We supply small zinc parts to lock, cable and instrument makers, and our customers want to cast them in-house, in compact dies.
We need a multi-slide hot-chamber zinc die casting machine, complete with its controls and hydraulic supply.

1. Volume is 30 machines a year. Build cost should stay under €80,000 each.
2. Dies have a nominal 4 × 4 inch (101.6 mm) face. The machine moves two cavity halves and one core, and opens each by at least 45 mm.
3. The first job is a round cup, closed at one end: 40 mm outside, 32 mm inside, 44 mm long, 39 mm deep inside, about 160 g.
4. Later jobs need up to 220 g of zinc in the die per shot, at 220 bar or more. The die must stay shut over a projected area of up to 55 cm².
5. Output is 500 cups an hour. The machine melts its own ingots and holds at least 140 kg of zinc at 420 °C.
6. Die faces are reground in service. The machine must take up 0.7 mm on each half without shims.
7. Castings must leave the die unaided and drop, each one detected, onto a conveyor 700 mm high at the front.
8. The operator must be guarded from moving dies and spitting metal. Nothing may close while the guard is open.
9. Sites provide a 400 V three-phase 63 A socket, air at 6 bar and water at 3 bar.
10. Everything must stand in a bay 5.2 m wide and 3.2 m deep, with guards and doors open. Ingots are charged from behind.
11. Total mass is at most 2500 kg, ready to run but without zinc.

## Design

**What the cup and the later jobs ask**

The cup sets the movements. Its core stands 39 mm deep, so I give every slide 50.8 mm of travel, and the open core stops 11.8 mm beyond the cup's rim. The later jobs set the forces: 55 cm² at 220 bar pushes the halves apart with 121 kN. The shot end will reach more than 220 bar, so I leave the clamp room above that.

**Three slides and one way out**

The halves close from left and right and the core comes from above. A core from below would block the casting's fall. All three run in a cross-shaped guide of 42CrMo4, in channels 101.7 mm wide. The dies are ground to 101.4 mm, because they run hotter than the guide and must not seize. The empty bottom channel holds a ramp.

The guide sits on one main plate of C45, 914 × 950 × 90 mm, which ties the closing units together. At 178 kN, acting 126 mm ahead of the plate's middle, the section beside the nozzle window sees about 23 N/mm² (20.3 in bending, 2.4 in tension), averaged over its width. The peaks at the window's corners, and their fatigue, are still to be worked out. A 60 mm plate would see about 44 N/mm² and would bow about three times as far and open the die at the front. A 130 mm plate adds about 270 kg and takes the machine to some 2.7 t, over the limit.

I lean the plate back 6°. The metal's way then falls about 30 mm from nozzle tip to uptake, so zinc drains back between shots. The price is a flatter chute: 30° on the plate is 24° on the floor.

**Holding the die shut**

A plain cylinder at 69 bar needs a 150 mm bore for 121 kN. It would use 0.79 L per 45 mm stroke and would not fit with its axis 81 mm ahead of the plate. A toggle does it with a 70 mm bore and 0.25 L, and its straight links carry the load instead of the oil. I set the side units to 178 kN. The 40 mm pins then load the link bushes with 178,000 / (40 × 45) = 99 N/mm², against 140 allowed.

Near lock the drive link stands 63° off the rod's line and pushes sideways with 1.9 times the rod's force. The rod must not take that, so its end is a bronze crosshead on a hardened way.

The top unit is the same, set to 30 kN. At 276 bar the metal lifts the 32 mm core with 22 kN. One design made 90 times a year serves the price better than a special light one.

Each pivot pin is eccentric, for setting the clamp force hot. For reground dies, the key under each unit is stepped by 0.4 mm; turned end for end, it moves the unit 0.8 mm inward.

**Getting zinc to the die**

The plunger works in a 41.3 mm sleeve below the bath's surface. An 82.55 mm oil cylinder has 4.0 times its area, so 69 bar of oil gives 276 bar on the metal before friction. A 70 mm cylinder would give only 198. After the fill ports shut, 49 mm of stroke sweeps 66 cm³. About 25 cm³ refills the uptake and nozzle, which leaves some 265 g for the die.

The nozzle has to leave the cooled die between shots. Moving the furnace would mean moving the whole bath, so the pot stays still and a carriage with gooseneck, nozzle and shot cylinder travels 12 mm. Its own cylinder seats the nozzle with 10.9 kN; the metal pushes back on its 8 mm tip with 1.4 kN.

The gooseneck is cast steel and the sleeve nitrided H13. The pot is cast iron, 360 × 380 mm inside and 255 mm deep. Filled to just under the gooseneck's spill hole it holds about 24.5 L, or 160 kg. Melting 80 kg an hour takes 6.2 kW at 0.28 MJ/kg; twelve 1 kW heaters leave the rest for losses and heating up.

**Oil, floor space and guards**

A full cycle uses about 1.9 L of oil. A pump of 55 cm³ at 1460 rpm gives 80 L/min, so that is 1.4 s of a 7.2 s cycle, and an 11 kW motor covers the 9.2 kW of hydraulic power if the pump's efficiency, still to be confirmed, is at least 0.84. The shot is different: 1.4 m/s on its piston is 450 L/min, so a 4 L accumulator drives it.

Put behind the machine, even crosswise, the power unit with its fittings would need 3.3 m of depth, with the hood open and 0.8 m for whoever charges ingots. It stands to the left instead, beyond the console.

A hinged sheet-steel hood covers the die end, with stainless liners where metal spits. The lean makes its own weight hold it at either stop. A locking interlock and both stop buttons act on a two-channel safety relay.

**Making thirty a year**

This volume pays for patterns but not for press tools. Base, hood, console and tanks are mostly laser-cut, folded and welded, so they are drawn as flat blanks with simple bends. A cast bed would need large patterns, and walls of 20 mm iron weigh 2.9 times as much as the 6.35 mm plate I use. Shapes that would waste a solid block are sand-cast in ductile iron: guide cover, cylinder mounts, carriage brackets and shot stand. They have 1 to 2° of draft and, on most machined faces, 3 to 6 mm of stock. Links and levers are milled from 42CrMo4; their pins are turned, hardened and ground. Cylinders, valves, pump, motor, heaters, switches and control devices are bought.

Assembly starts with the welded base, valves and main plate. Furnace and shot carriage follow, then guide and closing units, pipework, and last the hood. Console and power unit are built separately.

**Check against the brief**

- Cost: not costed; parts and hours must be priced against the €80,000 before release. The welded base, the three like closing units and the catalogue hydraulics serve it.
- Die size and opening: met, with a nominal 101.6 mm face and 50.8 mm on all three slides, against 45.
- Cup: the die and core are drawn to its exact sizes, so shrinkage of about 0.5% would leave it some 0.2 mm small outside. Both must be enlarged to suit before they are cut; the casting is to be tested.
- Shot: 265 g by calculation, to be tested. The stroke draws the accumulator down to about 60 bar, so the metal sees some 240 bar until the pump refills it. If ring friction takes more than the 20 bar to spare, a larger accumulator is needed. Plunger speed may come out nearer 1.3 than 1.4 m/s.
- Clamping: 178 kN covers 55 cm² even at 276 bar (152 kN); to be tested. This is my main doubt. I estimate that locking takes 17 to 25 kN of the cylinder's 26.6, and unlocking 11 to 19 of 19.5, depending on bush friction. Dry bushes, or load that builds up earlier in the stroke, could stall it; the side cylinders would then need a bore above 70 mm.
- Output: oil suffices for 500 an hour, and heat does if the furnace loses less than 5.8 kW, which I have yet to work out; the cycle is to be tested.
- Zinc held: met, about 160 kg against 140.
- Regrinding: met, 0.8 mm on each half against 0.7.
- Discharge: the chute ends 785 mm above the floor, clear of the conveyor. Release by the left die's ejector pins, sliding at 24° and detection by the two photo eyes are to be tested.
- Guarding: the operator's side is covered; the interlocks are to be proved. The shot end is open at the back and the pot's bare rim may reach 420 °C, so the machine needs an interlocked guard there before release, which must let ingots in without stopping the cycle. Its weight has to fit into the 0.1 t or so that is left. The model does not have this guard yet.
- Services: 45 A of the 63 A available, met by calculation; air and water at the site's pressures.
- Bay: met, about 4.6 × 2.7 m of the 5.2 × 3.2 m, with hood and doors open. Hoses cross the floor behind the machine and need a cover.
- Mass: to be weighed on the first machine. A tally of the pieces, with oil but without the guard at the shot end, comes to about 2.4 t, close to the limit of 2.5 t; the guard must be added to it before release.

Two smaller points remain. Some water and oiling lines must be laid in wider bends than drawn. The control software has not yet run a machine.

design.py (build123d, millimetres) builds the pieces and their assembly, and ends with product, the parts list, where each made piece names the folder of its shop programs. Its other words: bodies: what moves as one, the first standing still; joins: how the copies of a body hold; joints: a tree, each at 0 in the pose drawn; stops: copies that meet at the end of a range; loops: pins that close a linkage; followers: pushed along until they touch; springs: their two ends; cables: drawn only; order: each copy with the way it comes from, and how far; show: about six seconds of the product at work; bends: pressed aside as the other moves; yearly: how many are made in a year; spec: the ratings, loads, sizes and flows of such a product; drives: what moves each axis; tools: tool points with their payload; harnesses: wires and cables with their ends, holds and runs, cut to length; fills: oil, gas, sand, potting or vacuum in a vessel, not drawn. Part 1 of 12:

FILE: design.py
"""Multi-slide hot-chamber zinc die casting machine, 4 x 4 inch die, with its console and power unit."""

from functools import cache
from itertools import pairwise
from math import acos, asin, atan2, cos, degrees, radians, sin, sqrt, tan

from build123d import *


CUT = Mode.SUBTRACT
SIDES = (1, -1)
RIGHT, LEFT, BACK, FRONT, UP, DOWN = (1, 0, 0), (-1, 0, 0), (0, 1, 0), (0, -1, 0), (0, 0, 1), (0, 0, -1)

# Sheet and plate as sold
GA16, GA14, GA13, GA12, GA11, GA10 = 1.52, 1.9, 2.28, 2.66, 3.04, 3.42
PL5, PL6, PL10, PL13, PL16, PL19 = 4.76, 6.35, 9.53, 12.7, 15.88, 19.05

# Threads
PITCH = {3: 0.5, 4: 0.7, 5: 0.8, 6: 1, 8: 1.25, 10: 1.5, 12: 1.75, 16: 2, 20: 2.5}
CLEARANCE = {3: 3.4, 4: 4.5, 5: 5.5, 6: 6.6, 8: 9, 10: 11, 12: 13.5, 16: 17.5, 20: 22}
CAP_HEAD = {3: 5.5, 4: 7, 5: 8.5, 6: 10, 8: 13, 10: 16, 12: 18, 16: 24, 20: 30}
HEX_HEAD = {6: (10, 4), 8: (13, 5.3), 10: (16, 6.4), 12: (18, 7.5), 16: (24, 10), 20: (30, 12.5)}
BUTTON_HEAD = {3: (5.7, 1.65), 4: (7.6, 2.2), 5: (9.5, 2.75), 6: (10.5, 3.3)}
SOCKET_KEY = {3: 2.5, 4: 3, 5: 4, 6: 5, 8: 6, 10: 8, 12: 10, 16: 14, 20: 17}
BUTTON_KEY = {3: 2, 4: 2.5, 5: 3, 6: 4}
SUNK_HEAD = 2.24  # ISO 10642, in diameters
G18, G14, G38, G34, G114 = 9.73, 13.16, 16.66, 26.44, 41.91  # ISO 228 pipe threads
PIPE_PITCH = {G18: 0.907, G14: 1.337, G38: 1.337, G34: 1.814, G114: 2.309}
STOCK, DRAFT, LEAD_IN = 3, 2, 0.8  # machining stock and draft of the castings; chamfer at the mouth of a seat
DOWEL_D, DOWEL_L, DIE_DOWEL_D, DOWEL_PLAY = 12, 45, 8, 0.02
CLINCH_HOLE = 6.4  # for an M5 clinch nut
STUD = {G18: 8, G14: 10, G38: 11, G34: 15, G114: 18}  # length of a fitting's thread
BOSS = {G38: (28, 16), G34: (40, 20), G114: (56, 24)}  # welded bosses: diameter, length of thread
BOSS_PLAY, SOCKET_FLOOR = 0.2, 14  # in the hole that it is welded into; what closes a blind one

# Base: origin on the floor under the middle of its front
BASE_W, BASE_D, BASE_H, SIDE_W = 810, 1250, 685, 95
OUTER_X, INNER_X = BASE_W / 2, BASE_W / 2 - SIDE_W
SIDE_X = (OUTER_X + INNER_X) / 2
RISER_W, RISER_H, RISER_L, RISER_WEB, RISER_FLANGE = 115, 100, 210, 7, 8
FOOT_W, FOOT_L, FOOT_X, FOOT_Y = 150, 215, 378, 82
LEG_Z, SHELL_Z = RISER_H + PL13, BASE_H - PL16
SHELL_RETURN, SHELL_BEND, CAP_ROUND = 50, 8, 6
ARCH = [(180, LEG_Z), (200, 205), (BASE_D - 200, 205), (BASE_D - 180, LEG_Z)]
HATCH_Y, HATCH_Z, HATCH_L, HATCH_H, HATCH_R = 770, 425, 360, 300, 20  # hose hatch in each side frame
TANK_Y, TANK_Z, LID_Z = (14, 400), 245, 503
COIL_AT, COIL_PORTS = (-177, 150, LID_Z), [(-10, -41), (-10, 55)]
COIL_TUBE, COIL_BEND, COIL_TURNS, COIL_X, COIL_Z, COIL_NECK = (16, 1), 32, 6, (-78, 78), (-226, -96), 35  # it lifts out with its plate
COIL_PLATE, COIL_HATCH = (-112, 112, -72, 86), (-90, 90, -52, 66)  # edges in x and y
COIL_SCREWS = [(x, y) for x in (-101, -34, 34, 101) for y in (-62, 76)] + [(s * 101, 7) for s in SIDES]  # sunk flush, with thread sealant
DRAIN_AT, DRAIN_BAR, DRAIN_BORE, DRAIN_MOUTH = (345, 230), (30, 30, 130), 14, 108  # a duct from under the tank's floor through the side frame
HANDHOLE_D, HANDHOLE_GASKET, HANDHOLE_RUBBER = 120, 2, 2.5  # the gasket as squeezed and as cut
HANDHOLE_DISH = 72, 14, 6  # radius of the flat, rise of the rim, inner bend
HANDHOLE_AT, FILLER_AT, RETURN_AT, FILTER_AT = (-222, 315, LID_Z), (272, 105, LID_Z), (222, 322, LID_Z), (250, 335, 600)
RETURN_PORT, RETURN_FOOT, RETURN_SOLE, RETURN_SCREW = (18, 2), 8, (-45, 50, -54, 58), 45  # the return valve is flanged to a pad
GAUGE_AT, GAUGE_CENTRES = (-231, TANK_Y[0], 403), 100
DECK_Y, SHELF_Z, TERMINAL_AT = 600, 240, (-OUTER_X, 1090, 480)
BOX_X, BOX_Y, BOX_D, BOX_T, BOX_GLAND, BOX_CLAMP = 78, 102, 82, 2, 24, 62  # junction boxes: half sizes, depth, wall, length of a gland, lid clamps
LEAD_D, PROBE_D, EYE_D, TRUNK_D, CONDUIT_D, MAINS_D = 5, 4, 6, 15, 16, 26  # cables, and the flexible conduit
FRONT_GLANDS = {"emitter": (-58, 1, 40, EYE_D), "receiver": (-30, 1, 40, EYE_D)}  # place along the wall, upper or lower wall, place in depth, cable
LINK_GLAND, LINK_GLAND_L, GLAND_WALL = (-51, -58), 18, 5.5  # out of the front box's back, to the wireway
REAR_GLANDS = {
    "furnace": (-56, 1, 50, TRUNK_D), "neck": (4, 1, 18, CONDUIT_D),
    "base bond": (-60, 1, 16, LEAD_D), "furnace bond": (-36, 1, 16, LEAD_D), "plate bond": (-24, 1, 42, LEAD_D),
    "limit probe": (18, 1, 46, CONDUIT_D), "bath probe": (42, 1, 56, PROBE_D), "neck probe": (44, 1, 16, PROBE_D), "nozzle probe": (62, 1, 38, PROBE_D),
    **{name: (x, -1, 40, TRUNK_D) for name, x in (("furnace cable", -54), ("neck cable", -6), ("thermocouple cable", 42))},
}
STRIP_X, STRIP_Y, STRIP_H, STRIP_PITCH, STRIP_POLES = 70, 22, 45, 12, 11  # three-tier terminal strip in each box
WIREWAY_W, WIREWAY_L, WIREWAY_H = 108, 260, 270
WIREWAY_LANE, WIREWAY_GLANDS, WIREWAY_REAR_Z, GROMMET_HOLE = -35, (130, 200), 235, 20
WIREWAY_HATCH, WIREWAY_RAIL = (100, 105), 190  # half sizes of its opening; its terminal rail
VALVE_BOX_AT, VALVE_BOX_L, VALVE_BOX_W, VALVE_BOX_T, VALVE_BOX_SCREW = (1095, 540), 210, 54, 32, (96, 26)  # inside the left side frame
VALVE_SOCKETS, SOCKET_H = [(30 * (k - 2.5), s * 14) for k in range(6) for s in SIDES], 10  # M12, IEC 61076-2-101
TIE_BAR_L, TIE_BAR_W, TIE_BAR_H, TIE_BAR_FOOT, TIE_SADDLE_H = 340, 12, 20, 18, 8  # welded on, for cable ties
BEAM_BAR_Z, INNER_BAR_Z, SILL_BAR_Z, SIDE_BAR_Z = 645, 588, 728, 645
RING_T = 1  # a ring terminal under each earth screw and nut
BEARER, BEARER_WALL, BEARER_Y, DECK_BEAM = 100, 6, (690, 1110), (60, 80, 4)
PAD_X, PAD_Y, PAD_W, PAD_SCREWS = 370, (275, 640), 64, (320, 430, 605)
BRACE, BOX_WALL, BRACE_FOOT_Y, BRACE_HEAD_Z = 50, 5, 1130, -110

# Main plate: origin on its front face at the nozzle, y into the plate, z up along it
LEAN = 6
PLATE = Pos(0, 527, 1245) * Rot(-LEAN, 0, 0)
PLATE_X, PLATE_T, PLATE_TOP, PLATE_FOOT = 457, 90, 460, -490
NOZZLE_WINDOW, EYE_BOLT_X = 130, 280
BLOW_X, BLOW_Z, BLOW_BORE = -45, (-45, 100), 8  # blow-off under the nozzle, and where its air passes from plate to guide
NAME_AT, NAME_SCREWS = (290, 0, 414), [(a * 55, b * 33) for a in SIDES for b in SIDES]
KEY_R, KEY_W, KEY_H, KEY_L, KEY_SCREW, KEYWAY_END, MOUNT_KEYWAY = 405, 25, 20, 270, 40, 150, 10.5
KEY_STEP = 0.4  # the key is stepped: turned end for end, it sets its closing unit 0.8 nearer to a refaced die
UNIT_KEY_R, SHIFT_HOLE = KEY_R + KEY_STEP, {8: 10, 12: 14}  # the unit's keyways, and screw holes that let it shift

# Die end. A station's x runs outward from the nozzle and its z lies along the toggle pins; the bottom station stands empty
STATION = {"right": PLATE, "top": PLATE * Rot(0, -90, 0), "left": PLATE * Rot(0, 180, 0)}
SPARE_STATION = PLATE * Rot(0, 90, 0)
DIE, STROKE, EJECT, PLAY = 101.6, 50.8, 45, 0.05
HALF = DIE / 2
DIE_SIDE, SHANK_SIDE = HALF - 0.1, HALF - 0.04  # free to 250 K and 150 K over the guide; the cooling water passes through both
WAY_PLAY, KEEPER_PLAY, SPIGOT_PLAY = 0.25, 0.15, 0.4  # the shot stand's room to grow, across and under its keepers, and the gooseneck's
AXIS_Y = -81  # slide axis ahead of the plate
GUIDE_R, GUIDE_WALL, GUIDE_CORNER = 180, 60, 55
GUIDE_FLOOR, GUIDE_TOP = AXIS_Y + HALF + PLAY, AXIS_Y - HALF - PLAY
WEAR_T, WEAR_SCREWS, NOZZLE_HOLE = 10, (75, 160), 76  # the nozzle comes out forward with its heater on
GUIDE_BED = GUIDE_FLOOR + WEAR_T
WIPER_W, WIPER_L, WIPER_SCREW = 24, 96, 30
COVER_R, COVER_T, COVER_H, COVER_RIB, COVER_BOSS, COVER_BOLT, GUIDE_BOLT = 175, 26, 62, 26, 35, 98, 133
COVER_WINDOW, JET_Z, COVER_EYES = HALF + 1, 65, [(a * 142, b * 100) for a in SIDES for b in SIDES]
JET_HEAD = (30, 0, -42)  # of the die spray, from its seat; a jet points at each half of the open cavity, and one at the core
JET_TARGETS = [(s * (STROKE + 10), AXIS_Y + 10, 8) for s in SIDES] + [(0, AXIS_Y, STROKE + 5)]
GREASE_SEAT, GREASE_WAY, GREASE_DEPTH = 24, (70, 132, 160), 1.5
GREASE_Z = {"right": (33, -14), "top": (33, -33), "left": (14, -33)}  # oil ways over each shank
RAMP_Z, RAMP_ANGLE, SILL_STEP, RAMP_SCREWS = -52, 30, 1.5, [(s * 30, -150) for s in SIDES]  # the casting's way out, in line with the chute
DIE_DOWEL = 37
# Die water: 4 L/min takes the 32 kJ of a shot, ten times a minute, with a rise of 19 K
COOL_D, COOL_X, COOL_Y, COOL_Z, COOL_TURN, COOL_PORTS = 6, 31, 16, 37, 24, (97, 118)  # a loop behind each half of the cavity; ports in the shanks
COOL_SIDE = {"right": -1, "top": 0, "left": 1}  # the ports of the side slides lie below their axes
DIE_SEAL, CORE_SEAL, SEAL_DEPTH, DIE_NIPPLE_L, NIPPLE_SLOT = (7, 2), (26, 2), 1.5, 75, 20
CORE_BORE, CORE_FLOOR, BUBBLER_D, BUBBLER_THREAD, BUBBLER_GAP, BUBBLER_RETURN = 14, 2, 8, 8, 6, -10
FORK_DEPTH, FORK_ROOT, SHANK_BEVEL = 69, 9, (28, 11)
CORE_BLOCK, GREASE_R, GUIDE_DOWEL, WATER_X, WATER_Y = 35, 150, 120, 80, (-50, -85)
CUP_D, CUP_Z, CUP_ROUND, CORE_D, CORE_TIP, CORE_HEAD, CORE_RELIEF, CORE_PLAY = 40, (-14, 30), 1.5, 32, -9, 6, 0.5, 0.02  # the die casts a 160 g cup
RUNNER_D, RUNNER_END, GATE_W, GATE_DEPTH, CUP_DRAFT = 6, 21.5, 14, 1.5, 2
OVERFLOW_Y, OVERFLOW_Z, OVERFLOW_DEPTH, OVERFLOW_DRAFT, OVERFLOW_GATE, VENT_DEPTH = (-33, -23), (-18, 2), 3, 12, 0.8, 0.1  # opposite the gate
PULLER_TIP = 7  # two pins stand back in their holes; the pegs cast there shrink on and keep the shot in the left die
EJECTOR_T, RETAINER_T, EJECTOR_W, EJECTOR_L, SPRING_SEAT = 12, 9, 44, 100, 40
EJECTOR_PIN, RETURN_PIN = (5, 10, 3), (8, 14, 5)  # ISO 6751: shank, head, height of the head
RETURN_PINS, EJECTOR_SCREWS = [[(s * y, s * z) for s in SIDES] for y, z in ((39, -11), (15, 11))]
EJECTOR_PINS, PULLER_PINS = [(0, s * 8) for s in SIDES], [(28, 0), (-28, -8)]  # under the cup; under the runner and the overflow
EJECTOR_GAP, EJECTOR_LUG, LUG_W, LUG_ROOM = 2, 9, 20, 11  # gap to the die when the pins are out; lugs that run in the cover and the wear plate
KNOCKOUT_R = HALF + STROKE + EJECTOR_GAP + RETAINER_T + EJECTOR_T  # both lugs are stopped here, so the plate is pushed squarely
LINK, CRANK, CRANK_ANGLE, DRIVE_LINK, PIVOT_R = 65, 62, 117, 62, 300  # toggle
# With the die open, crank and drive link stand 21 degrees off straight: the rod has an arm of 22.6, against 6.9 for friction at 0.12
LINK_W, EYE_R, HUB_R, DRIVE_EYE, TONGUE_W = 48, 30, 32, 19, 24
LINK_OILER, OIL_HOLE_TURN = 4, 10  # the link's meter units stand in from its eyes, and the bushes' oil holes are turned to them
PIVOT_PIN, KNEE_PIN, DRIVE_PIN, BUSH_WALL, PRESS = 40, 40, 25, 2, 0.03
PIN_PLAY, BUSH_PLAY, PIN_L = 0.03, 0.03, 100  # the pins are f7 and slide into H7 seats; the bushes are H9 as pressed in
PIN_SCREW, PIN_SCREW_L, PIN_FLAT, PIN_FLAT_W = 6, 8, 1, 7.5  # one set screw on a flat keeps each pin, so the levers float between link and cheeks
CRANK_SCREW = 65  # from the line of the knee: square to the lever's front edge
JOURNALS, JOURNAL_PLAY, ECCENTRIC, PIVOT_KEY, PIVOT_SOCKET = (38, 42), 0.03, 0.5, 14, 14  # turning the eccentric pivot pin sets the clamp force, hot or cold
SLACK = 0.4  # drawn backed off so far from the middle of its range, where the dies just touch; the pin locks itself, and a set screw keeps it
JOURNAL_R, JOURNAL_Y = PIVOT_R - SLACK, AXIS_Y + sqrt(ECCENTRIC**2 - SLACK**2)
# The side toggles are set to 178 kN, which takes 0.3 of stretch and 0.15 of play a side, and the unopposed top one to 30 kN.
# That leaves 0.45 on the eccentric and 0.8 on the key for tolerances, wear and refacing. The cylinder's load peaks just before lock:
# of its 26.6 kN at 69 bar, locking takes 17 at the oiled bushes' friction of 0.08 and 25 at 0.12; unlocking takes 11 to 19 of the rod side's 19.5.
# At 178 kN the link bushes bear 99 N/mm2 of their 140, the lever and clevis bushes 75 or less; the pins bend at 360 N/mm2 or less.
SHUT_ANGLE = 0.33  # links off straight when the piston bottoms and the die is clamped
OPEN_ANGLE = degrees(acos(cos(radians(SHUT_ANGLE)) - STROKE / (2 * LINK)))
SHANK_PIN_R = PIVOT_R - 2 * LINK * cos(radians(SHUT_ANGLE))
CHEEK_GAP, CHEEK_T, CHEEK_H, CHEEK_R = 120, 75, 150, (245, 346, PLATE_X)
CHEEK_Z = (CHEEK_GAP + CHEEK_T) / 2
LEVER_T, LEVER_Z = (CHEEK_GAP - LINK_W) / 2 - 0.4, (CHEEK_GAP + LINK_W) / 4
MOUNT_R = SHANK_PIN_R + EYE_R + STROKE, 385, 463  # its toe, which stops the open slide wherever the eccentric stands; the barrel's nose and face
MOUNT_TOE_Y, MOUNT_STEP, MOUNT_DECK_Y, MOUNT_BORE = -45, (318, 328), -51, 60  # the toe passes under the levers' hubs
# The clevis is a bronze crosshead. Locking presses its shoe on the hardened way with 27 to 38 kN, 5 to 7 N/mm2;
# unlocking lifts it against the mount's lips with 19 to 30 kN, 7 to 11 N/mm2.
SHOE_W, SHOE_TOE, SHOE_RIB, SHOE_Y, SHOE_PLAY = 82, 38, 28, (44, 56), 0.05  # from the clevis pin
SHOE_GROOVE, SHOE_OIL_Z, OIL_HOLE = (33, 3, 1), 32, 4  # half length, half width and depth of the oil grooves in the sole; holes up to the lips
WAY_R, WAY_Y, WAY_SCREWS = 312, AXIS_Y + SHOE_Y[1], [(324, -18), (445, 18)]
WAY_OILER_Y, WAY_FEED_R = -17.5, 390  # the oil comes up where the shoe always covers the way
LOCK_SENSOR_R, LOCK_SENSOR_GAP = 399, 0.6  # the clevis covers the switch in all but its last 2 mm; its bronze halves the range
CLEVIS_D, CLEVIS_NOSE, CLEVIS_FORK, CLEVIS_FLATS, CLEVIS_TAIL, CLEVIS_THREAD = 59, 22, DRIVE_EYE + 1, 45, 40, (20, 1.5)
EAR_Z, EAR_TAP = (CLEVIS_FLATS + TONGUE_W) / 4, 24  # the set screw lies in one ear, down a clear hole
CYLINDER_D, CYLINDER_L, CYLINDER_BORE, CYLINDER_ROD, CYLINDER_STROKE, TIE_CIRCLE = 104, (72, 129, 169), 70, 36, 65, 88
PISTON_Z, CAP_PORT, SENSOR_SEAT, CYLINDER_TUBE = (105, 135), 30, 19, 77
TIE_SCREWS = [(a * TIE_CIRCLE / sqrt(8), b * TIE_CIRCLE / sqrt(8)) for a in SIDES for b in SIDES]
CHEEK_LONG = [(r, s * 15) for r in (266, 335) for s in SIDES]
CHEEK_SHORT = [(380, 0), (438, 15), (438, -15)]
MOUNT_SCREWS, MOUNT_SEAT_Y = [(r, s * 51) for r in (372, 440) for s in SIDES], -41
DIE_SCREWS, DIE_SEAT = [(a * 36, b * 37) for a in SIDES for b in SIDES], (HALF - 24, HALF + CORE_BLOCK - 24)
LINE_BAR, CLAMP_FORCE, METAL_BAR = 69, 178000, 276

# Shot end, in the plate's frame
NOZZLE_TRAVEL, SHOT_STROKE, SHOT_BORE, PLUNGER_D, SLEEVE_D = 12, 60, 82.55, 41.3, 60
SEAT_DEPTH, NOZZLE_D, NOZZLE_THREAD, NOZZLE_PITCH, NOZZLE_TAIL, NOZZLE_HEXAGON, NOZZLE_BORE = 3, 40, 30, 2, 25, 18, 8
NOZZLE_SEAT, NOZZLE_NOSE, NOZZLE_GAP = (22, 38), 20, 1  # the tail seals on the floor of its seat, with the shoulder clear
NOZZLE_CONE, NOZZLE_RELIEF, ORIFICE_L = 8, 1, 6  # a blunt tip that touches the cooled dies on its narrow seat only
BAND_L, BAND_SCREWS = 100, (20, 50, 80)  # the heater reaches to the tip's cone
HEXAGON, ROD_THREAD, RELIEF_W, RELIEF_DEPTH = 41, (24, 2), 4, 1.5  # across flats of nozzle and coupling; M24 x 2; thread reliefs
NOZZLE_TIP = AXIS_Y + HALF - SEAT_DEPTH + NOZZLE_TRAVEL  # cold; at 420 C it reaches 2 further, and seats with 10.9 kN before the piston bottoms
HEAD_Y, UPTAKE_Y, NECK_FLAT, BORE_Y = 110, 275, 300, 390
NECK_W, BARREL_D, BARREL_Z, SLEEVE_Z, PORT_Z, CROSS_Z = 70, 110, -295, (-250, -100), -162, -264
SADDLE_X, SADDLE_LAND, SADDLE_Y, SADDLE_Z = 115, 98, (290, 480), (45, 80)
STAND_X, STAND_Z = 85, (260, 290)
STAND_WALL, STAND_DEPTH, STAND_HEAD, STAND_PLINTH, GLAND_D = 25, 80, 65, 47, 50
BRACKET_X, BRACKET_LAND, BRACKET_Z, BRACKET_L, BRACKET_T = (100, 140, 160, 215), 174, (-20, 200), 500, 25
NECK_FLANGE, NECK_SPIGOT, NECK_SCREWS, NECK_MOUTH = (68, 78, 25), 80, (48, 58), 66
SUMP_D, CROSS_D, UPTAKE_D, PORT_D = 40, 14, 10, 10
PLUG_D, PLUG_L, PLUG_PLAY = 16, 12, 0.04  # fitted plugs, welded all round
PLUNGER_PLAY = 0.15  # the shrink fit closes the bore by 0.05 cold and 0.03 hot
# The plunger shuts the ports after 11 mm and then drives 66 cm3; 25 fill uptake and nozzle above the bath, which leaves 265 g of zinc for the die
SHRINK, SLEEVE_PIN_Z, SLEEVE_PIN_R = 0.09, -115, 26  # 0.05 of the shrink fit is left at 420 C; a pin keeps the sleeve down and its ports in line
NECK_TOP, HEATER_Y, CARTRIDGE_D, PROBE_Y, PROBE_FLAT = SADDLE_Z[0] - PL5, 238, 12.5, 185, -12
LEG_X, LEG_W, LEG_Y, LEG_TIE, LEG_END = 69, 14, 127.5, -46, -60  # the heater clamp's legs take the pull of the carriage's leads
SPILL_D, SPILL_Z = 24, -86  # between the bath and the lids
SHIELD_X, SHIELD_L, SHIELD_Z, SHIELD_LIP, SHIELD_TAB = 92, 125, 58, 12, 26  # between the gooseneck and the nozzle cylinder
LUG_T, LUG_SCREWS = 25, [(s * 30, 64) for s in SIDES]
WAY_SENSOR, SHOT_SENSOR_Z, LONG_SENSOR = (283, 62), 219, 75
BRACKET_SCREWS, KEEPER_SCREWS = [(190, z) for z in (10, 90, 170)], [(127, y) for y in (310, 385, 460)]
BRACKET_DOWELS, KEEPER_W, KEEPER_L, KEEPER_T, KEEPER_GREASE = [(190, z) for z in (50, 130)], 39, 230, 16, -12
PULL_Z, PULL_L = 110, 120  # nozzle cylinder
PLUNGER_Z, PLUNGER_HEAD, RING_Z, RING_W, RING_GROOVE, COUPLING_Z = -156, 55, (10, 22, 34), 4, 2.2, (166, 234)
COUPLING_D, COUPLING_SOCKET, COUPLING_PIN_Z, SENSOR_GAP = 48, 38, 20, 1.5  # the coupling stays over 25 from the stand at both ends, for fingers
STEM_D, STEM_FLOAT = 30, 0.5  # the plunger butts in its socket and finds its own line in the sleeve; a cross pin draws it back
SHOT_SQUARE, SHOT_L = 114, 215
ARM_X, ARM_W, ARM_H = 122, 50, 70
ARM_LINE = [(PLATE_T + PL13, 320), (430, 858), (610, 885)]  # lifting arm: foot, knee and tip

# Furnace: origin under the middle of its floor
FURNACE = Pos(0, 900, BASE_H + BEARER)
FURNACE_X, FURNACE_Y, FURNACE_H, LINING, RIM_PAD = 300, 280, 320, 50, 25
POT_X, POT_Y, POT_CORNER, POT_DEPTH, POT_WALL, POT_RIM = 180, 190, 40, 255, 18, 15
POT_FLANGE, POT_HOLE, WASHER_T = (POT_X + 65, POT_Y + 55), 14, 2  # the rim grows 2.2 between its screws
POT_LID, CHARGE_HATCH = (60, 205, -208, 70), (-75, 75, 110, 188)  # edges in x and y; an ingot of 90 x 50 goes in on end behind the shot stand
NECK_SLOT, SKIM_HATCH = 60, (82, 175, -180, 45)  # the cover frames each skimming hatch, so that its lid lies on all four edges
HEATERS = ([(-222, z) for z in (235, 180, 125)] + [(58 * (k - 2.5), 71) for k in range(6)] + [(222, z) for z in (125, 180, 235)])  # 3.5 W/cm2
HEATER_D, HEATER_L, HEATER_REST, LIMIT_AT = 20, 530, 30, (222, 71)  # the tips lie in the front lining; the limit thermocouple
GUARD_X, GUARD_Z, GUARD_D, GUARD_FOOT, GUARD_GLAND_Z = 262, (28, 288), 62, 26, 87  # over the heaters' terminals
GUARD_VENT, GUARD_VENT_PITCH, GUARD_EARTH, HEATER_HEAD, HEATER_TOP = (60, 4), (16, 110), (-110, 0, -40), 44, 48

# Hood, in the plate's frame: corners of its inner skin, right half
HOOD_T, WING_T, HOOD_BACK, WING_Y = GA14, GA11, -170, -413
RIM_T = GA10  # the right rim carries the hood on its hinge arms
RIM_INSET = RIM_T - HOOD_T
HOOD_X, HOOD_TOP, HOOD_LOW, HOOD_TAPER = 262, 289, -279, 0.395
CROWN = (131, WING_Y, HOOD_TOP)
BROW, CHIN = [(HOOD_X + HOOD_TAPER * (y - WING_Y), y, z) for y, z in ((-692, 116), (-847, -325))]
LIP, SKIRT_FOOT = (79, -822, -453), (71, -798, -546)
TEMPLE, JAW, THROAT = (HOOD_X, WING_Y, 133), (HOOD_X, WING_Y, -138), (117, WING_Y, HOOD_LOW)
CHUTE_END = (-641, -424)
WING_X, WING_KNEE, WING_TOP, WING_LOW = 510, 281, 215, -225
WING_COVER = (276, -184, 187)  # left edge, bottom, top
CAP_W, CAP_TIP, CAP_HEEL = 102, (-264, 502), 478
WINDOW_W, WINDOW_L, WINDOW_RIM, WINDOW_UP = 208, 170, 17, 100
WINDOW_RIVETS = [(s * x, y) for s in SIDES for x, y in ((WINDOW_W / 2 + 9, 55), (WINDOW_W / 2 + 9, -55), (65, -WINDOW_L / 2 - 3.5))]
HINGE_X, HINGE_Y, HINGE_Z, HINGE_PIN, HOOD_SWING = 528, -105, (195, -205), 16, 85
HINGE_BOSS, HINGE_FORK, THRUST_T, STOP_R, STOP_ANGLE = 32, 46, 2, 23, 45
BUFFER_AT, BUFFER_D, BUFFER_L = (-235, -250), 25, 15  # the shut hood leans on it
CHUTE_SADDLE_Y, HOOD_SADDLE_Y, HOOD_SADDLE_X = -385, -200, (205, 470)  # tie saddles under the chute and the wing
SIGN_W, SIGN_H, SIGN_X, SIGN_Z = 186, 96, 392, (131, 32, -67)
EYE_AT, EYE_SCREWS = (-680, -491), (-20, 20)  # light barrier across the chute's mouth
LENS_D, LENS_Y = 12, -60  # its beam passes ahead of the brackets, where the casting flies
FACE_RIVETS, FLANK_RIVETS = [(112, -35), (92, -238)], [(-262, 85), (-28, 95), (-76, -125), (-350, -222)]
CHIN_RIVETS, JAW_RIVETS = [(62, -24), (-62, -24), (0, -112)], (0.3, 0.6, 0.85)
LOCK_X, LOCK_Z, LOCK_SCREWS, LOCK_SLOT = -300, -200, [(-35, s * 12) for s in SIDES], 6
TRAY_X, TRAY_TONGUE, TRAY_Y, TRAY_WALL = 85, 48, (WING_Y + 2, -186, -162), 75  # from the cover's sill to the chute's throat
PARTITION_X, ARM_NOTCH = 270, (9, 30)  # parts the die's room from the wing
FENCE_Y, FENCE_FOOT, FENCE_GAP = HOOD_BACK + 4, 26, 8  # fixed guards from the plate to the hood's rim; their gap to the cheeks
OIL_NOTCH, WATER_NOTCH, NOTCH_H, JET_HOSE_Y = (-222, -170), (178, 206), 19, -95  # where the lines pass them
SHROUD_R, SHROUD_Y, SHROUD_Z, SHROUD_FOOT, SHROUD_SCREWS = (250, 422), -165, 62, (294, 323, 86), [(r, 77) for r in (302, 315)]  # over each toggle

# Pipework
TUBE_D, TUBE_WALL, TUBE_PITCH, TUBE_Z, SHORT_TUBE_Z = 16, 1.5, 35, (-400, 310), -45
TUBE_Y = [150 + TUBE_PITCH * k for k in range(8)]
PIPE_D, PIPE_WALL, PIPE_Y, PIPE_Z = 32, 3, (165, 235), (-420, 720)
RAIL_Z, RAIL_H = (140, -260), 36
RAIL_TIE_Y, TIE_HOLE = 104, 6  # two holes for cable ties, behind the main plate
TUBE_SCREWS, PIPE_SCREWS = [TUBE_Y[0] + TUBE_PITCH * (k - 0.5) for k in range(9)], (135, 200, 265)
CLAMP_WALL, CLAMP_GAP, CLAMP_END = 6, 1, 10
VALVE_FOOT, REGULATOR_SCREW, SOLENOID_SCREW = 4, (0, 40), (18, 35)  # feet of the two water valves
SOLENOID_OUTLETS = [((-28, 0, 34), LEFT), ((-10, 25, 30), BACK)]  # to the oil cooler and the dies
FEED_ELBOW, RETURN_ELBOW = (322, 605, 32), (345, 555, 62)  # y and z on the side frame, and reach
WATER_AT, WATER_PORTS, WATER_TUBE, WATER_WALL, WATER_BEND = (320, 0, -324), (-21, 21), 12.7, 1.2, 26
OUTLET_AT, BULB_AT, BULB_D, BULB_L = (SIDE_X, BASE_D, 260), (282, TANK_Y[1], 325), 16, 85  # cooling water to the drain; the regulator's bulb
MANIFOLD = Pos(0, 1110, SHELF_Z)
MANIFOLD_X, MANIFOLD_Y, MANIFOLD_H, VALVE_X, SHOT_VALVE_X = 270, 70, 110, (30, 90, 150, 210), -130
GALLERY_Y, PRESSURE_Z, RETURN_Z, LINE_Z, STORE_X = 28.55, 55, 20, (75, 35), -35  # drillings
CAVITY_X, CAVITY_THREAD, CAVITY_PORT = (-70, -20), (19.05, 1.588), 16  # relief and dump valve of the accumulator, SAE 08 cavities
MANIFOLD_EYES = [(s * 252, -s * 50) for s in SIDES]
PORT_SEAL, SHOT_SEAL, SEAL_SEAT = (9.25, 1.78), (25, 3), 0.76  # O-rings under the valves, bore and cord; seat depth in cords
ACCUMULATOR_AT, SADDLES, STRAP_FOOT = (-190, 740, SHELF_Z + 105), (-50, 110), (115, -8)
SHOT_PORT, SHOT_VALVE_PORTS = 22, [(11.9, GALLERY_Y), (-35.7, GALLERY_Y), (-11.9, -GALLERY_Y), (35.7, -GALLERY_Y)]  # P, T, A, B
SHOT_BOLTS = [(s * x, s * 46.05) for s in SIDES for x in (-65.1, -11.9, 65.1)]  # ISO 4401-08
SHOT_PINS, SHOT_DRAIN, DRAIN_LEVEL = [(29.4, 50.85), (-35.7, -46.05)], (47.6, 27.05), 88  # its pins and port Y; the pilot is fed from P
AIR_POST, AIR_POST_X, AIR_POST_H, AIR_POST_SCREW, AIR_VALVES, AIR_BLANKS = 50, -410, 125, 37, (-98, -54, -10), (34, 68, 102)
SPLITTER_Z, SPLITTER_PORTS, SPLITTER_LINK = 270, (26, 0, -26), 36
ISLAND_SOCKETS, ISLAND_SOCKET_Z = (100, 70, 40, 10, -100), 65  # M12, on the valve island's back
AIR_ELBOW_Z, COUPLING_AT, CHAIN_AT, CHAIN_LINKS, CHAIN_PITCH = 400, (-735, 560, 1725), (-712, 535, 1700), 13, 32
SANDWICH_H, SANDWICH_L, THROTTLE_L = 40, 100, 150  # NG6 stack valves; the shot throttle from the pipe's end to its hose
OVERFLOW_AT, OVERFLOW_BOSS, OVERFLOW_HOLE = (-28, 34), (40, 26), 25  # on the handhole cover
DIP_D, DIP_BORE, DIP_L, DOUBLER_D = 24.5, 19, 90, 136  # the boss's tail keeps 18 L of air over the oil; the cover's stiffener
TANK_OUTLET, SURGE_X, SURGE_INLET = (-180, TANK_Y[1], 300), -210, (-15, 36, 50)  # the manifold's second return port, and the return valve's

# Lubricator: origin on the left side frame, in the front face of its bracket
OILING = Pos(-OUTER_X, 480, 0)
OIL_ARM_L, OIL_ARM_Z, OIL_FOOT, OIL_POST_X, OIL_POST_W, OIL_POST_Z = 385, (450, 570), 85, -230, 50, 890
LUBRICATOR_AT, LUBRICATOR_W, LUBRICATOR_H, LUBRICATOR_EAR, LUBRICATOR_SCREWS = (-305, 0, 540), 104, 90, 8, (64, 15)
BOWL_D, BOWL_H, BOWL_OFF, BOWL_THREAD = 96, 230, 60, (60, 2, 14)
DISTRIBUTOR_Z, DISTRIBUTOR_L, DISTRIBUTOR_T, DISTRIBUTOR_SCREW, OIL_OUTLETS = 805, 150, 26, 66, [17 * (k - 3) for k in range(7)]
OIL_TUBE, OILER_H, OILER_REACH, OILER_SEAT, OIL_RING = 4, 12, 13, 14, 196  # meter units; the tubes run round the guide, under the shanks

# Console: origin on the floor under the middle of its front; the slope's origin is at the knee
CONSOLE = Pos(-1540, 309, 0) * Rot(0, 0, 8.5)
CONSOLE_X, CONSOLE_D, CONSOLE_LOW, CONSOLE_KNEE, CONSOLE_H, CONSOLE_LEAN = 425, 550, 100, 725, 1605, 13.5
CONSOLE_T = GA13
SLOPE = CONSOLE * Pos(0, 0, CONSOLE_KNEE) * Rot(-CONSOLE_LEAN, 0, 0)
CONSOLE_BROW = (CONSOLE_H - CONSOLE_KNEE) * tan(radians(CONSOLE_LEAN))
OPENING_X, DOOR_Z, REAR_DOOR_Z, DOOR_GAP, DOOR_D, DOOR_SWING = 385, (146, 666), (780, 1550), 3.2, 25, 95
DOOR_PIN, DOOR_HEEL, DOOR_PIVOT, DOOR_FLOAT = 6, 9, 11, 0.4  # concealed pivots: pin, from the door's edge, behind its face, end play
JAMB_X, JAMB_LIP, LIP_X, LIP_Y, FOAM_T = OPENING_X + 10, 15, 7, 33.8, 12  # sealing frame behind each opening
LATCH_R, LATCH_TURN, SPINDLE, LATCH_Y = 16, 90, 7, 36.2  # two rods shoot behind the jambs' lips
LATCH_GUIDE, LATCH_TIP, GUIDE_PIN, GUIDE_PIN_L, LATCH_PLAY = 38, 13, 6, 3.3, 0.2
POST_D, POST_FOOT_D, POST_FOOT_T = 12, 16, 2  # the foot is as thin as the door it is welded to
VENT_W, VENT_CUT, FAN_AT, EXIT_AT = 150, 125, (230, 300), (380, 1430)  # on the left side
KNUCKLE_D, KNUCKLE_L, HINGE_OFF, TIMER_SWING, LEAF_T = 8, 25, 4.2, 85, GA14
CATCH_L, CATCH_W, CATCH_SLOT, CATCH_GAP, CATCH_REACH = 30, 28, 17, 2.2, 9.5
PANEL_Z, PANEL_Y, COUNTER_Z = (318, 852), 10, (10, 277)
TIMER_AT, TIMER_W, TIMER_H, TIMER_D, TIMER_RIM = (-154, 679), 388, 282, 35 + LEAF_T, 20
TIMER_WALL, PANE_T = 3, 3
HANDLE_AT = (25, 406)
PANEL_EARTH = (-345, 500)
SWITCH_ROW = [8 + 66 * k for k in range(6)]
SELECTORS = [(SWITCH_ROW[k], 496) for k in (1, 3, 4)] + [(SWITCH_ROW[k], 402) for k in (0, 2, 3)] + [(230, 689)]
BUTTONS = {"Red button": [(SWITCH_ROW[0], 496), (SWITCH_ROW[5], 496), (66, 763)], "Blue button": [(SWITCH_ROW[2], 496)],
           "Green button": [(SWITCH_ROW[4], 402)], "Stop button": [(SWITCH_ROW[1], 402), (SWITCH_ROW[5], 402)], "Selector": SELECTORS,
           "Lever switch": [(74 + 52.5 * k, 596) for k in range(6)]}
FUSES, BLANK_AT, BLANK_W, BLANK_FUSES = [(x, z) for x in (-321, -287) for z in (391, 441)], (-200, 392), 100, [(-18, 24), (18, 24)]
TOGGLES = [(132, 752), (186, 752), (282, 686)]
TIMER_COLUMNS = [TIMER_AT[0] + 45 * (k - 3) for k in range(7)]
INSTRUMENTS = {  # bezel width, height and thickness, depth behind the panel, places
    "Temperature controller": (96, 96, 12, 80, [(-86, 415)]),
    "Preset counter": (64, 54, 8, 60, [(124, 680)]),
    "Shot counter": (146, 48, 14, 70, [(250, 199), (250, 118)]),
    "Hour meter": (52, 24, 6, 40, [(132, 94)]),
    "Timer display": (26, 36, 4, 18, [(x, 765) for x in TIMER_COLUMNS]),
    "Thumbwheel": (22, 32, 5, 18, [(x, z) for x in TIMER_COLUMNS for z in (673, 633)]),
    "Wide thumbwheel": (56, 32, 5, 18, [(TIMER_AT[0] + 82 * (k - 1.5), 580) for k in range(4)]),
}
TIMER_TOGGLES = [(x, 720) for x in TIMER_COLUMNS]
SOCKETS = [(70, 672), (188, 650), (60, 590), (209, 564), (222, 471), (72, 440)]
OUTLETS = [(320, 612), (420, 620), (320, 492)]
STRAPS = {"Upper strap": (427, 1583), "Lower strap": (532, 780)}  # length, height
STRAP_Y, TRANSFORMER_AT, CONDUIT_Y, CONDUIT_Z = 258, (390, 305), 480, 715
CONDUIT_OFF = 40
ROW_SECTIONS = {  # of the terminal row: middle, terminals, their width
    "switches": (-205, 22, 5.2), "supply": (-125, 8, 5.2), "valves": (-60, 16, 5.2), "earth": (4, 3, 10.2), "motor": (45, 4, 10.2),
    "relays": (81, 2, 5.2), "neck": (105, 7, 5.2), "furnace": (165, 4, 10.2), "outlets": (220, 3, 5.2),
}
TRUNKS = ("switches", "valves", "motor", "furnace", "neck")  # each has its gland under its terminals
PROBE_GLAND_X, GLAND_Z, MAINS_X, MAINS_Z, PLUG_ROOM = -140, 123, -330, 145, (50, 150)  # the mains plug's cord grip, and its terminals
PANEL_BARS, SIDE_BAR_AT, FEED_Z, OUTLET_LANE, WEB_Z = [(185, 449), (185, 636), (-160, 530)], (135, 550), 725, 370, 297  # tie bars and saddles
BLOCK_X, FEED_DEPTH = -30, 95  # distribution block
CASTORS = [(s * 365, y) for y in (50, CONSOLE_D - 50) for s in SIDES]
GEAR_Y, GEAR_RAILS, GEAR_DUCTS = 500, (575, 395, 230), (660, 490, 300)  # back plate, its rails and the duct over each
DUCT_L, DUCT_W, DUCT_H, DUCT_T, DUCT_SLOT, DUCT_PITCH, DUCT_LIP = 620, 30, 80, 1.5, 10, 20, 0.5
UPRIGHT_X, UPRIGHT_Z, UPRIGHT_SCREWS = (DUCT_L + DUCT_W) / 2, (GEAR_DUCTS[0] + GEAR_DUCTS[-1]) / 2, (-140, 140)  # a duct up each side
GEAR_X, GEAR_FOOT, GEAR_Z, GEAR_SCREWS, GEAR_STUDS = 340, 25, (195, 675), (-290, 290), (230, 640)
BOARD_X, BOARD_Y, BOARD_T, BOARD_CORNER, STANDOFF_L = 153, 70, 1.6, 3, 40  # timer board, with y downward
BOARD_POSTS = [(s * x, y) for x in (22.5, 112.5) for s in SIDES for y in (-60, 60)]
COLUMN_PLUGS, WHEEL_PLUGS = [(x - TIMER_AT[0], -58) for x in TIMER_COLUMNS], [(90 * (k - 1.5), 58) for k in range(4)]
SUPPLY_PLUG, BUS_PLUG = (-95, 62), (95, 62)
RAIL_DEVICES = {  # width, height, depth and poles
    "Motor breaker": (45, 97, 92, 3), "Breaker": (54, 85, 78, 3), "Control breaker": (36, 85, 70, 2), "Contactor": (45, 85, 101, 4),
    "Power supply": (86, 125, 128, 3), "Controller": (170, 100, 62, 34), "Safety relay": (22.5, 100, 118, 3), "Heater relay": (22.5, 100, 110, 2),
    "Distribution block": (80, 85, 110, 4), "Terminal row": (530, 50, 50, sum(count for _, count, _ in ROW_SECTIONS.values())),
    "Wireway terminals": (150, 50, 50, 24),
}

# Power unit: origin on the floor under the middle of its front end
POWER = Pos(-3095, 1100, 0)
RESERVOIR_X, RESERVOIR_H, RESERVOIR_LOW = 228, 605, 55
RESERVOIR_L, RESERVOIR_SEAM = 950, 130
CLEANOUT_Z, CLEANOUT_D, CLEANOUT_DISH, GASKET_T, DRAIN_Z = 268, 380, 22, 3.2, -115

CLEANOUT_RUBBER, BONDED_T, SPACER_TUBE = 5, 1.5, (30, 6)
DISH_Z = GASKET_T + CLEANOUT_DISH
MOTOR_Y, BAFFLE_Y, BELL_FLANGE, BELL_L = 620, 400, 22, 178
RESERVOIR_TOP = RESERVOIR_H + PL13
MOTOR = POWER * Pos(0, MOTOR_Y, RESERVOIR_TOP + BELL_FLANGE) * Rot(0, 180, 90)
BREATHER_AT, RELIEF_AT = (-156, 86, RESERVOIR_TOP), (-90, 250, RESERVOIR_TOP)
PILOT_DRAIN_AT = (170, 330, RESERVOIR_TOP)
OVERFLOW_INLET = 230, 570  # above the oil, so that nothing runs back to the front tank
RELIEF_TANK, COOLER_AT = (30, 22, 95), (0, 895, RESERVOIR_TOP)  # the relief valve's tank port; the oil cooler
COOLER_D, COOLER_L, COOLER_Z, COOLER_FOOT, COOLER_SCREWS, COOLER_OIL, COOLER_WATER = 90, 330, 55, 5, (120, 56), 110, 20

# Catalogue units
ACCUMULATOR_D = 170  # shell diameter
ACCUMULATOR_H = 433  # overall height
ACCUMULATOR_PORT = 41.91  # oil port, female pipe thread, major diameter
ACCUMULATOR_NECK = 67  # port body diameter
ACCUMULATOR_NL = 60  # port body length

CASTOR_D = 75  # wheel diameter
CASTOR_W = 25  # tread width
CASTOR_H = 100  # total height, floor to plate top
CASTOR_PL = 77  # plate length
CASTOR_PW = 67  # plate width
CASTOR_PT = 2.5  # plate thickness
CASTOR_HX = 61.5  # bolt holes apart, along the plate's length
CASTOR_HY = 51.5  # bolt holes apart, along its width
CASTOR_HOLE = 8.2  # bolt hole
CASTOR_OFF = 30  # axle behind the swivel axis
CASTOR_HUB = 32  # hub length, between the fork's legs
CASTOR_AXLE = 8  # axle bolt
CASTOR_T = 2.5  # fork sheet thickness
CASTOR_RACE = 50  # diameter of the swivel bearing
CASTOR_RH = 9  # height of the swivel bearing

LEVEL_C = 127  # bolts apart
LEVEL_L = 159  # length
LEVEL_W = 35  # width
LEVEL_T = 22  # depth off the wall
LEVEL_BOLT = 10  # bolt thread
LEVEL_BL = 21  # bolt length behind the seat

MOTOR_P = 350  # flange diameter
MOTOR_LA = 15  # flange thickness
MOTOR_BOLTS = 300  # bolt circle M
MOTOR_HOLES = 4  # holes, the first at 180 / HOLES degrees
MOTOR_HOLE = 18.5  # clear hole
MOTOR_N = 250  # spigot diameter j6
MOTOR_T = 5  # spigot height
MOTOR_NECK = 252  # diameter behind the flange
MOTOR_D = 42  # shaft diameter
MOTOR_E = 110  # shaft length from the flange's face
MOTOR_F = 12  # key width
MOTOR_GA = 45  # shaft's underside to the key's top
MOTOR_KEY = 100  # key length
MOTOR_TAP = 16  # centre thread in the shaft's end
MOTOR_AC = 314  # housing diameter over the fins
MOTOR_LB = 505  # length behind the flange's face
MOTOR_AD = 255  # axis to the top of the terminal box
MOTOR_BOX = 165  # terminal box width and length
MOTOR_ENTRY, MOTOR_BOARD = (202, -177), 190  # its gland, and the height of its terminal board
MOTOR_STUDS = [(30, MOTOR_BOARD, MOTOR_ENTRY[1] + 24 * (k - 1.5)) for k in range(4)]  # U1, V1, W1 and earth

PUMP_SPIGOT = 101.6  # pilot diameter
PUMP_SP = 9.5  # pilot height
PUMP_BOLTS = [[73.0, 0], [-73.0, 0]]  # flange bolts, x and y
PUMP_HOLE = 14.3  # bolt hole or slot width
PUMP_FT = 14  # flange thickness
PUMP_NECK = 21  # room for the nuts behind the flange
PUMP_D = 22.22  # shaft diameter
PUMP_E = 41  # shaft end from the flange face
PUMP_KEY = 6.35  # key width
PUMP_BW = 118  # body width at the ports
PUMP_BH = 118  # body height
PUMP_OFF = 0  # middle of the body and ports from the shaft, along x
PUMP_L = 162  # length behind the flange face
PUMP_ZP = 100  # ports behind the flange face
PUMP_IN = 38  # suction port
PUMP_OUT = G34  # pressure port

SERVICE_PORT = 20.96  # its major diameter
SERVICE_B = 70  # width and depth of each body
SERVICE_L = 154  # length along the pipe
SERVICE_UP = 100  # knob's top over the pipe
SERVICE_DOWN = 147  # bowl's end under the pipe
SERVICE_OFF = 50  # wall to the pipe's axis
SERVICE_HZ = 40  # bracket holes, above and below the pipe
SERVICE_HOLE = 9  # bracket hole

VALVE_PORTS = [[1.25, -10.4], [-7.55, 0.0], [1.25, 10.4], [9.95, 0.0]]  # P, A, T and B
VALVE_PORT = 7.5  # port diameter, most
VALVE_BOLTS = [[-20.25, 15.5, 5], [20.25, 16.25, 5], [20.25, -16.25, 5], [-20.25, -15.5, 5]]  # bolts: x, y and metric size
VALVE_W = 46  # width
VALVE_LB = 65  # body length
VALVE_HB = 46  # body height
VALVE_CAP = 6  # end cap length
VALVE_PILOT = 0  # height of the pilot valve's body, 0 for none
VALVE_COIL = 45  # coil diameter
VALVE_CL = 74  # solenoid length
VALVE_SIDES = 2  # solenoids
VALVE_ZS = 23.0  # height of the solenoids' axis
VALVE_XS = 32.5  # from the middle to where a solenoid begins


# ---------------------------------------------------------------- features


def block(x0, x1, y0, y1, z0, z1, mode=Mode.ADD):
    with Locations(((x0 + x1) / 2, (y0 + y1) / 2, (z0 + z1) / 2)):
        Box(abs(x1 - x0), abs(y1 - y0), abs(z1 - z0), mode=mode)


def facing(at, way, x_way=None):
    """A place at a point, with its z along way."""
    return Location(Plane(origin=at, x_dir=x_way, z_dir=way))


def rods(d, starts, way, length, mode=Mode.ADD):
    """Round bosses or holes that run from each start along way."""
    with Locations(*[facing(at, way) for at in starts]):
        Cylinder(d / 2, length, align=(Align.CENTER, Align.CENTER, Align.MIN), mode=mode)


def rod(d, start, way, length, mode=Mode.ADD):
    rods(d, [start], way, length, mode)


def hexagon(flats, start, way, length, mode=Mode.ADD):
    with BuildSketch(Plane(origin=start, z_dir=way)) as section:
        RegularPolygon(flats / 2, 6, major_radius=False)
    extrude(section.sketch, amount=length, mode=mode)


def outline(corners):
    """A face through corners (u, v) or (u, v, radius)."""
    with BuildSketch() as face:
        Polygon(*[c[:2] for c in corners], align=None)
        for u, v, radius in (c for c in corners if len(c) == 3):
            fillet(face.vertices().sort_by_distance((u, v, 0))[0], radius)
    return face.sketch


def rect(u0, u1, v0, v1, radius=0):
    return [(u, v, radius) if radius else (u, v) for u, v in ((u0, v0), (u1, v0), (u1, v1), (u0, v1))]


def octagon(half, corner):
    near = half - corner
    return [(half, -near), (half, near), (near, half), (-near, half), (-half, near), (-half, -near), (-near, -half), (near, -half)]


def corners(u, v):
    return [(a * u, b * v) for a in SIDES for b in SIDES]


def polar(radius, angle):
    return radius * cos(radians(angle)), radius * sin(radians(angle))


def prism(axis, section, start, end, mode=Mode.ADD):
    """A section in (y, z), (x, z) or (x, y), extruded along the axis x, y or z."""
    plane, way = {"x": (Plane.YZ, RIGHT), "y": (Plane.XZ, BACK), "z": (Plane.XY, UP)}[axis]
    extrude(Pos(Vector(way) * start) * (plane * outline(section)), amount=end - start, dir=way, mode=mode)


def drafted(axis, section, parting, *reaches, mode=Mode.ADD, draft=DRAFT):
    """A section as for prism, which narrows from a casting's parting toward each reach."""
    plane, way = {"x": (Plane.YZ, RIGHT), "y": (Plane.XZ, BACK), "z": (Plane.XY, UP)}[axis]
    face = (Pos(Vector(way) * parting) * (plane * outline(section))).face()
    for reach in reaches:
        extrude(face if face.normal_at().dot(Vector(way)) * (reach - parting) > 0 else -face, amount=abs(reach - parting), taper=draft, mode=mode)


def root_fillets(casting, radius):
    """Fillets in all inside corners."""
    fillet([edge for edge in casting.edges() if is_root(casting.part, edge)], radius)


def is_root(part, edge):
    sides = [face for face in part.faces() if edge in face.edges()]
    if len(sides) < 2:
        return False
    a, b = [face.normal_at(edge @ 0.5) for face in sides]
    return a.get_angle(b) > 10 and part.is_inside(edge @ 0.5 + (a - b).normalized() * 0.3)


def seat_bore(d, start, way, length):
    """A through bore for a pin or bush, with a lead-in at each mouth."""
    r = d / 2
    turned([(0, 0), (r + LEAD_IN, 0), (r, LEAD_IN), (r, length - LEAD_IN), (r + LEAD_IN, length), (0, length)], CUT, facing(start, way))


def turned(profile, mode=Mode.ADD, at=Location()):
    """A profile in (r, z), revolved about z."""
    revolve(at * (Plane.XZ * outline(profile)), Axis.Z.located(at), mode=mode)


def eyes(circles, z0, z1):
    """A link: circles (x, y, radius), counter-clockwise, with the tangents between them."""
    touch = []
    for (x0, y0, r0), (x1, y1, r1) in zip(circles, circles[1:] + circles[:1]):
        angle = degrees(atan2(y1 - y0, x1 - x0) - acos((r0 - r1) / Vector(x1 - x0, y1 - y0).length))
        touch.append((Vector(x0, y0) + polar(r0, angle), Vector(x1, y1) + polar(r1, angle)))
    with BuildSketch(Plane.XY.offset(z0)) as shape:
        with BuildLine():
            for (a, b), (c, _) in zip(touch, touch[1:] + touch[:1]):
                Line(a, b)
                TangentArc(b, c, tangent=b - a)
        make_face()
    extrude(shape.sketch, amount=z1 - z0, dir=UP)


def strip(axis, line, start, end, t, radius=None, inset=0):
    """Sheet bent along a line of corners, with one inner radius; all but the inset of the metal lies on the line's left."""
    radius = radius or t
    points = [Vector(*p) for p in line]
    runs = [(b - a).normalized() for a, b in zip(points, points[1:])]
    near, far = [], []
    for p, a, b in zip(points, runs[:1] + runs, runs + runs[-1:]):
        left = Vector(-a.Y - b.Y, a.X + b.X) / (1 + a.dot(b))
        p, q = p - left * inset, p + left * (t - inset)
        turn = a.cross(b).Z
        radii = [(), ()] if abs(turn) < 1e-9 else [(radius + t,), (radius,)][:: 1 if turn > 0 else -1]
        near.append((p.X, p.Y, *radii[0]))
        far.append((q.X, q.Y, *radii[1]))
    prism(axis, near + far[::-1], start, end)


def folded(facets, inside, t):
    """Sheet folded from flat facets, given by the corners of the face that looks at the point inside.
    Facets that share an edge are joined by a bend with an inner radius of one thickness."""
    facets = [[Vector(p) for p in facet] for facet in facets]
    middles = [sum(f, Vector()) / len(f) for f in facets]
    normals = [(f[1] - f[0]).cross(f[2] - f[0]).normalized() for f in facets]
    normals = [n if n.dot(m - Vector(inside)) > 0 else -n for n, m in zip(normals, middles)]
    flats, bends = list(facets), []
    for i, j in ((i, j) for j in range(len(facets)) for i in range(j)):
        edge = [p for p in facets[i] if p in facets[j]]
        if len(edge) != 2:
            continue
        along, angle = (edge[1] - edge[0]).normalized(), normals[i].get_angle(normals[j])
        ridge = normals[i].dot(middles[j] - edge[0]) < 0
        setback, limits = (t if ridge else 2 * t) * tan(radians(angle / 2)), []
        for k in (i, j):
            inward = normals[k].cross(along)
            inward *= 1 if inward.dot(middles[k] - edge[0]) > 0 else -1
            limits.append((k, edge[0] + inward * setback, inward))
            flats[k] = trimmed(flats[k], *limits[-1][1:])
        bends.append((limits, along, angle, ridge))
    solids = [Solid.extrude(Face(Wire.make_polygon(flat)), n * t) for flat, n in zip(flats, normals)]
    for limits, along, angle, ridge in bends:
        spans = [[(p - at).dot(along) for p in flats[k] if abs((p - at).dot(inward)) < 1e-6] for k, at, inward in limits]
        k, at, inward = limits[0]
        a, b, n = at + along * max(map(min, spans)), at + along * min(map(max, spans)), normals[k]
        axis = Axis(a - n * t, inward.cross(n)) if ridge else Axis(a + n * 2 * t, n.cross(inward))
        solids.append(Solid.revolve(Face(Wire.make_polygon([a, b, b + n * t, a + n * t])), angle, axis))
    add(solids[0].fuse(*solids[1:], tol=1e-4) if bends else solids[0])


def trimmed(polygon, at, inward):
    """What is left of a polygon on the inward side of a line."""
    kept = []
    for p, q in zip(polygon, polygon[1:] + polygon[:1]):
        dp, dq = (p - at).dot(inward), (q - at).dot(inward)
        if dp >= 0:
            kept.append(p)
        if dp * dq < 0:
            kept.append(p + (q - p) * (dp / (dp - dq)))
    return kept


def pan(width, height, depth, t, foot=0):
    """A door or guard: its face on y = 0, four flanges folded toward +y; with a foot, the two upright ones turn outward."""
    face = [(x, t, z) for x, z in rect(t - width / 2, width / 2 - t, t - height / 2, height / 2 - t)]
    flanges = []
    for a, b in zip(face, face[1:] + face[:1]):
        relief, out = (Vector(b) - Vector(a)).normalized() * t, Vector(a[0], 0).normalized() * foot
        flanges.append([a, b, Vector(b) - relief + (0, t / 2, 0), Vector(b) - relief + (0, depth - t, 0),
                        Vector(a) + relief + (0, depth - t, 0), Vector(a) + relief + (0, t / 2, 0)])
        if foot and a[0] == b[0]:
            c, d = flanges[-1][3:5]
            flanges.append([c, d, d + out, c + out])
    folded([face, *flanges], (0, 2 * depth, 0), t)


def box_tube(width, height, wall, start, end):
    """Hollow section along z."""
    prism("z", rect(-width / 2, width / 2, -height / 2, height / 2, 2 * wall), start, end)
    prism("z", rect(wall - width / 2, width / 2 - wall, wall - height / 2, height / 2 - wall, wall), start, end, CUT)


def mitred_tube(width, height, wall, start, end, start_face, end_face):
    """Hollow section along its own z, sawn to two faces whose normals point into it."""
    place, length = between(start, end), (Vector(end) - Vector(start)).length
    box_tube(width, height, wall, -2 * height, length + 2 * height)
    for at, normal in ((start, start_face), (end, end_face)):
        split(bisect_by=Plane(place.inverse() * facing(at, normal)), keep=Keep.TOP)


def between(start, end):
    return facing(start, Vector(end) - Vector(start), RIGHT)


def bent_tube(d, wall, points, radius):
    with BuildLine() as path:
        FilletPolyline(*points, radius=radius)
    with BuildSketch(Plane(origin=points[0], z_dir=Vector(points[1]) - Vector(points[0]))) as section:
        Circle(d / 2)
        Circle(d / 2 - wall, mode=Mode.SUBTRACT)
    sweep(section.sketch, path.wire())


def point(frame, *at):
    return tuple((frame * Pos(*at)).position)


def heading(frame, way):
    return tuple(round(v, 6) + 0.0 for v in Vector(point(frame, *way)) - frame.position)


def seats(fastener, piece):
    """The places of a set of screws or fittings, in the coordinates of a piece's first copy."""
    back = AT[piece][0].inverse()
    return [back * place for place in AT[fastener]]


def bores(places, d, z0, z1):
    with Locations(*[place * Pos(0, 0, (z0 + z1) / 2) for place in places]):
        Cylinder(d / 2, z1 - z0, mode=CUT)


def drilled(piece, *fasteners, sunk=0):
    """Clearance holes for sets of screws, counterbored as far as sunk above the seat."""
    for name in fasteners:
        standard, d, length, _ = SCREWS[name]
        bores(seats(name, piece), d + 0.1 if standard == "RIVET" else CLEARANCE[d], -length, 0)
        if sunk:
            bores(seats(name, piece), CAP_HEAD[d] + 2, 0, sunk)
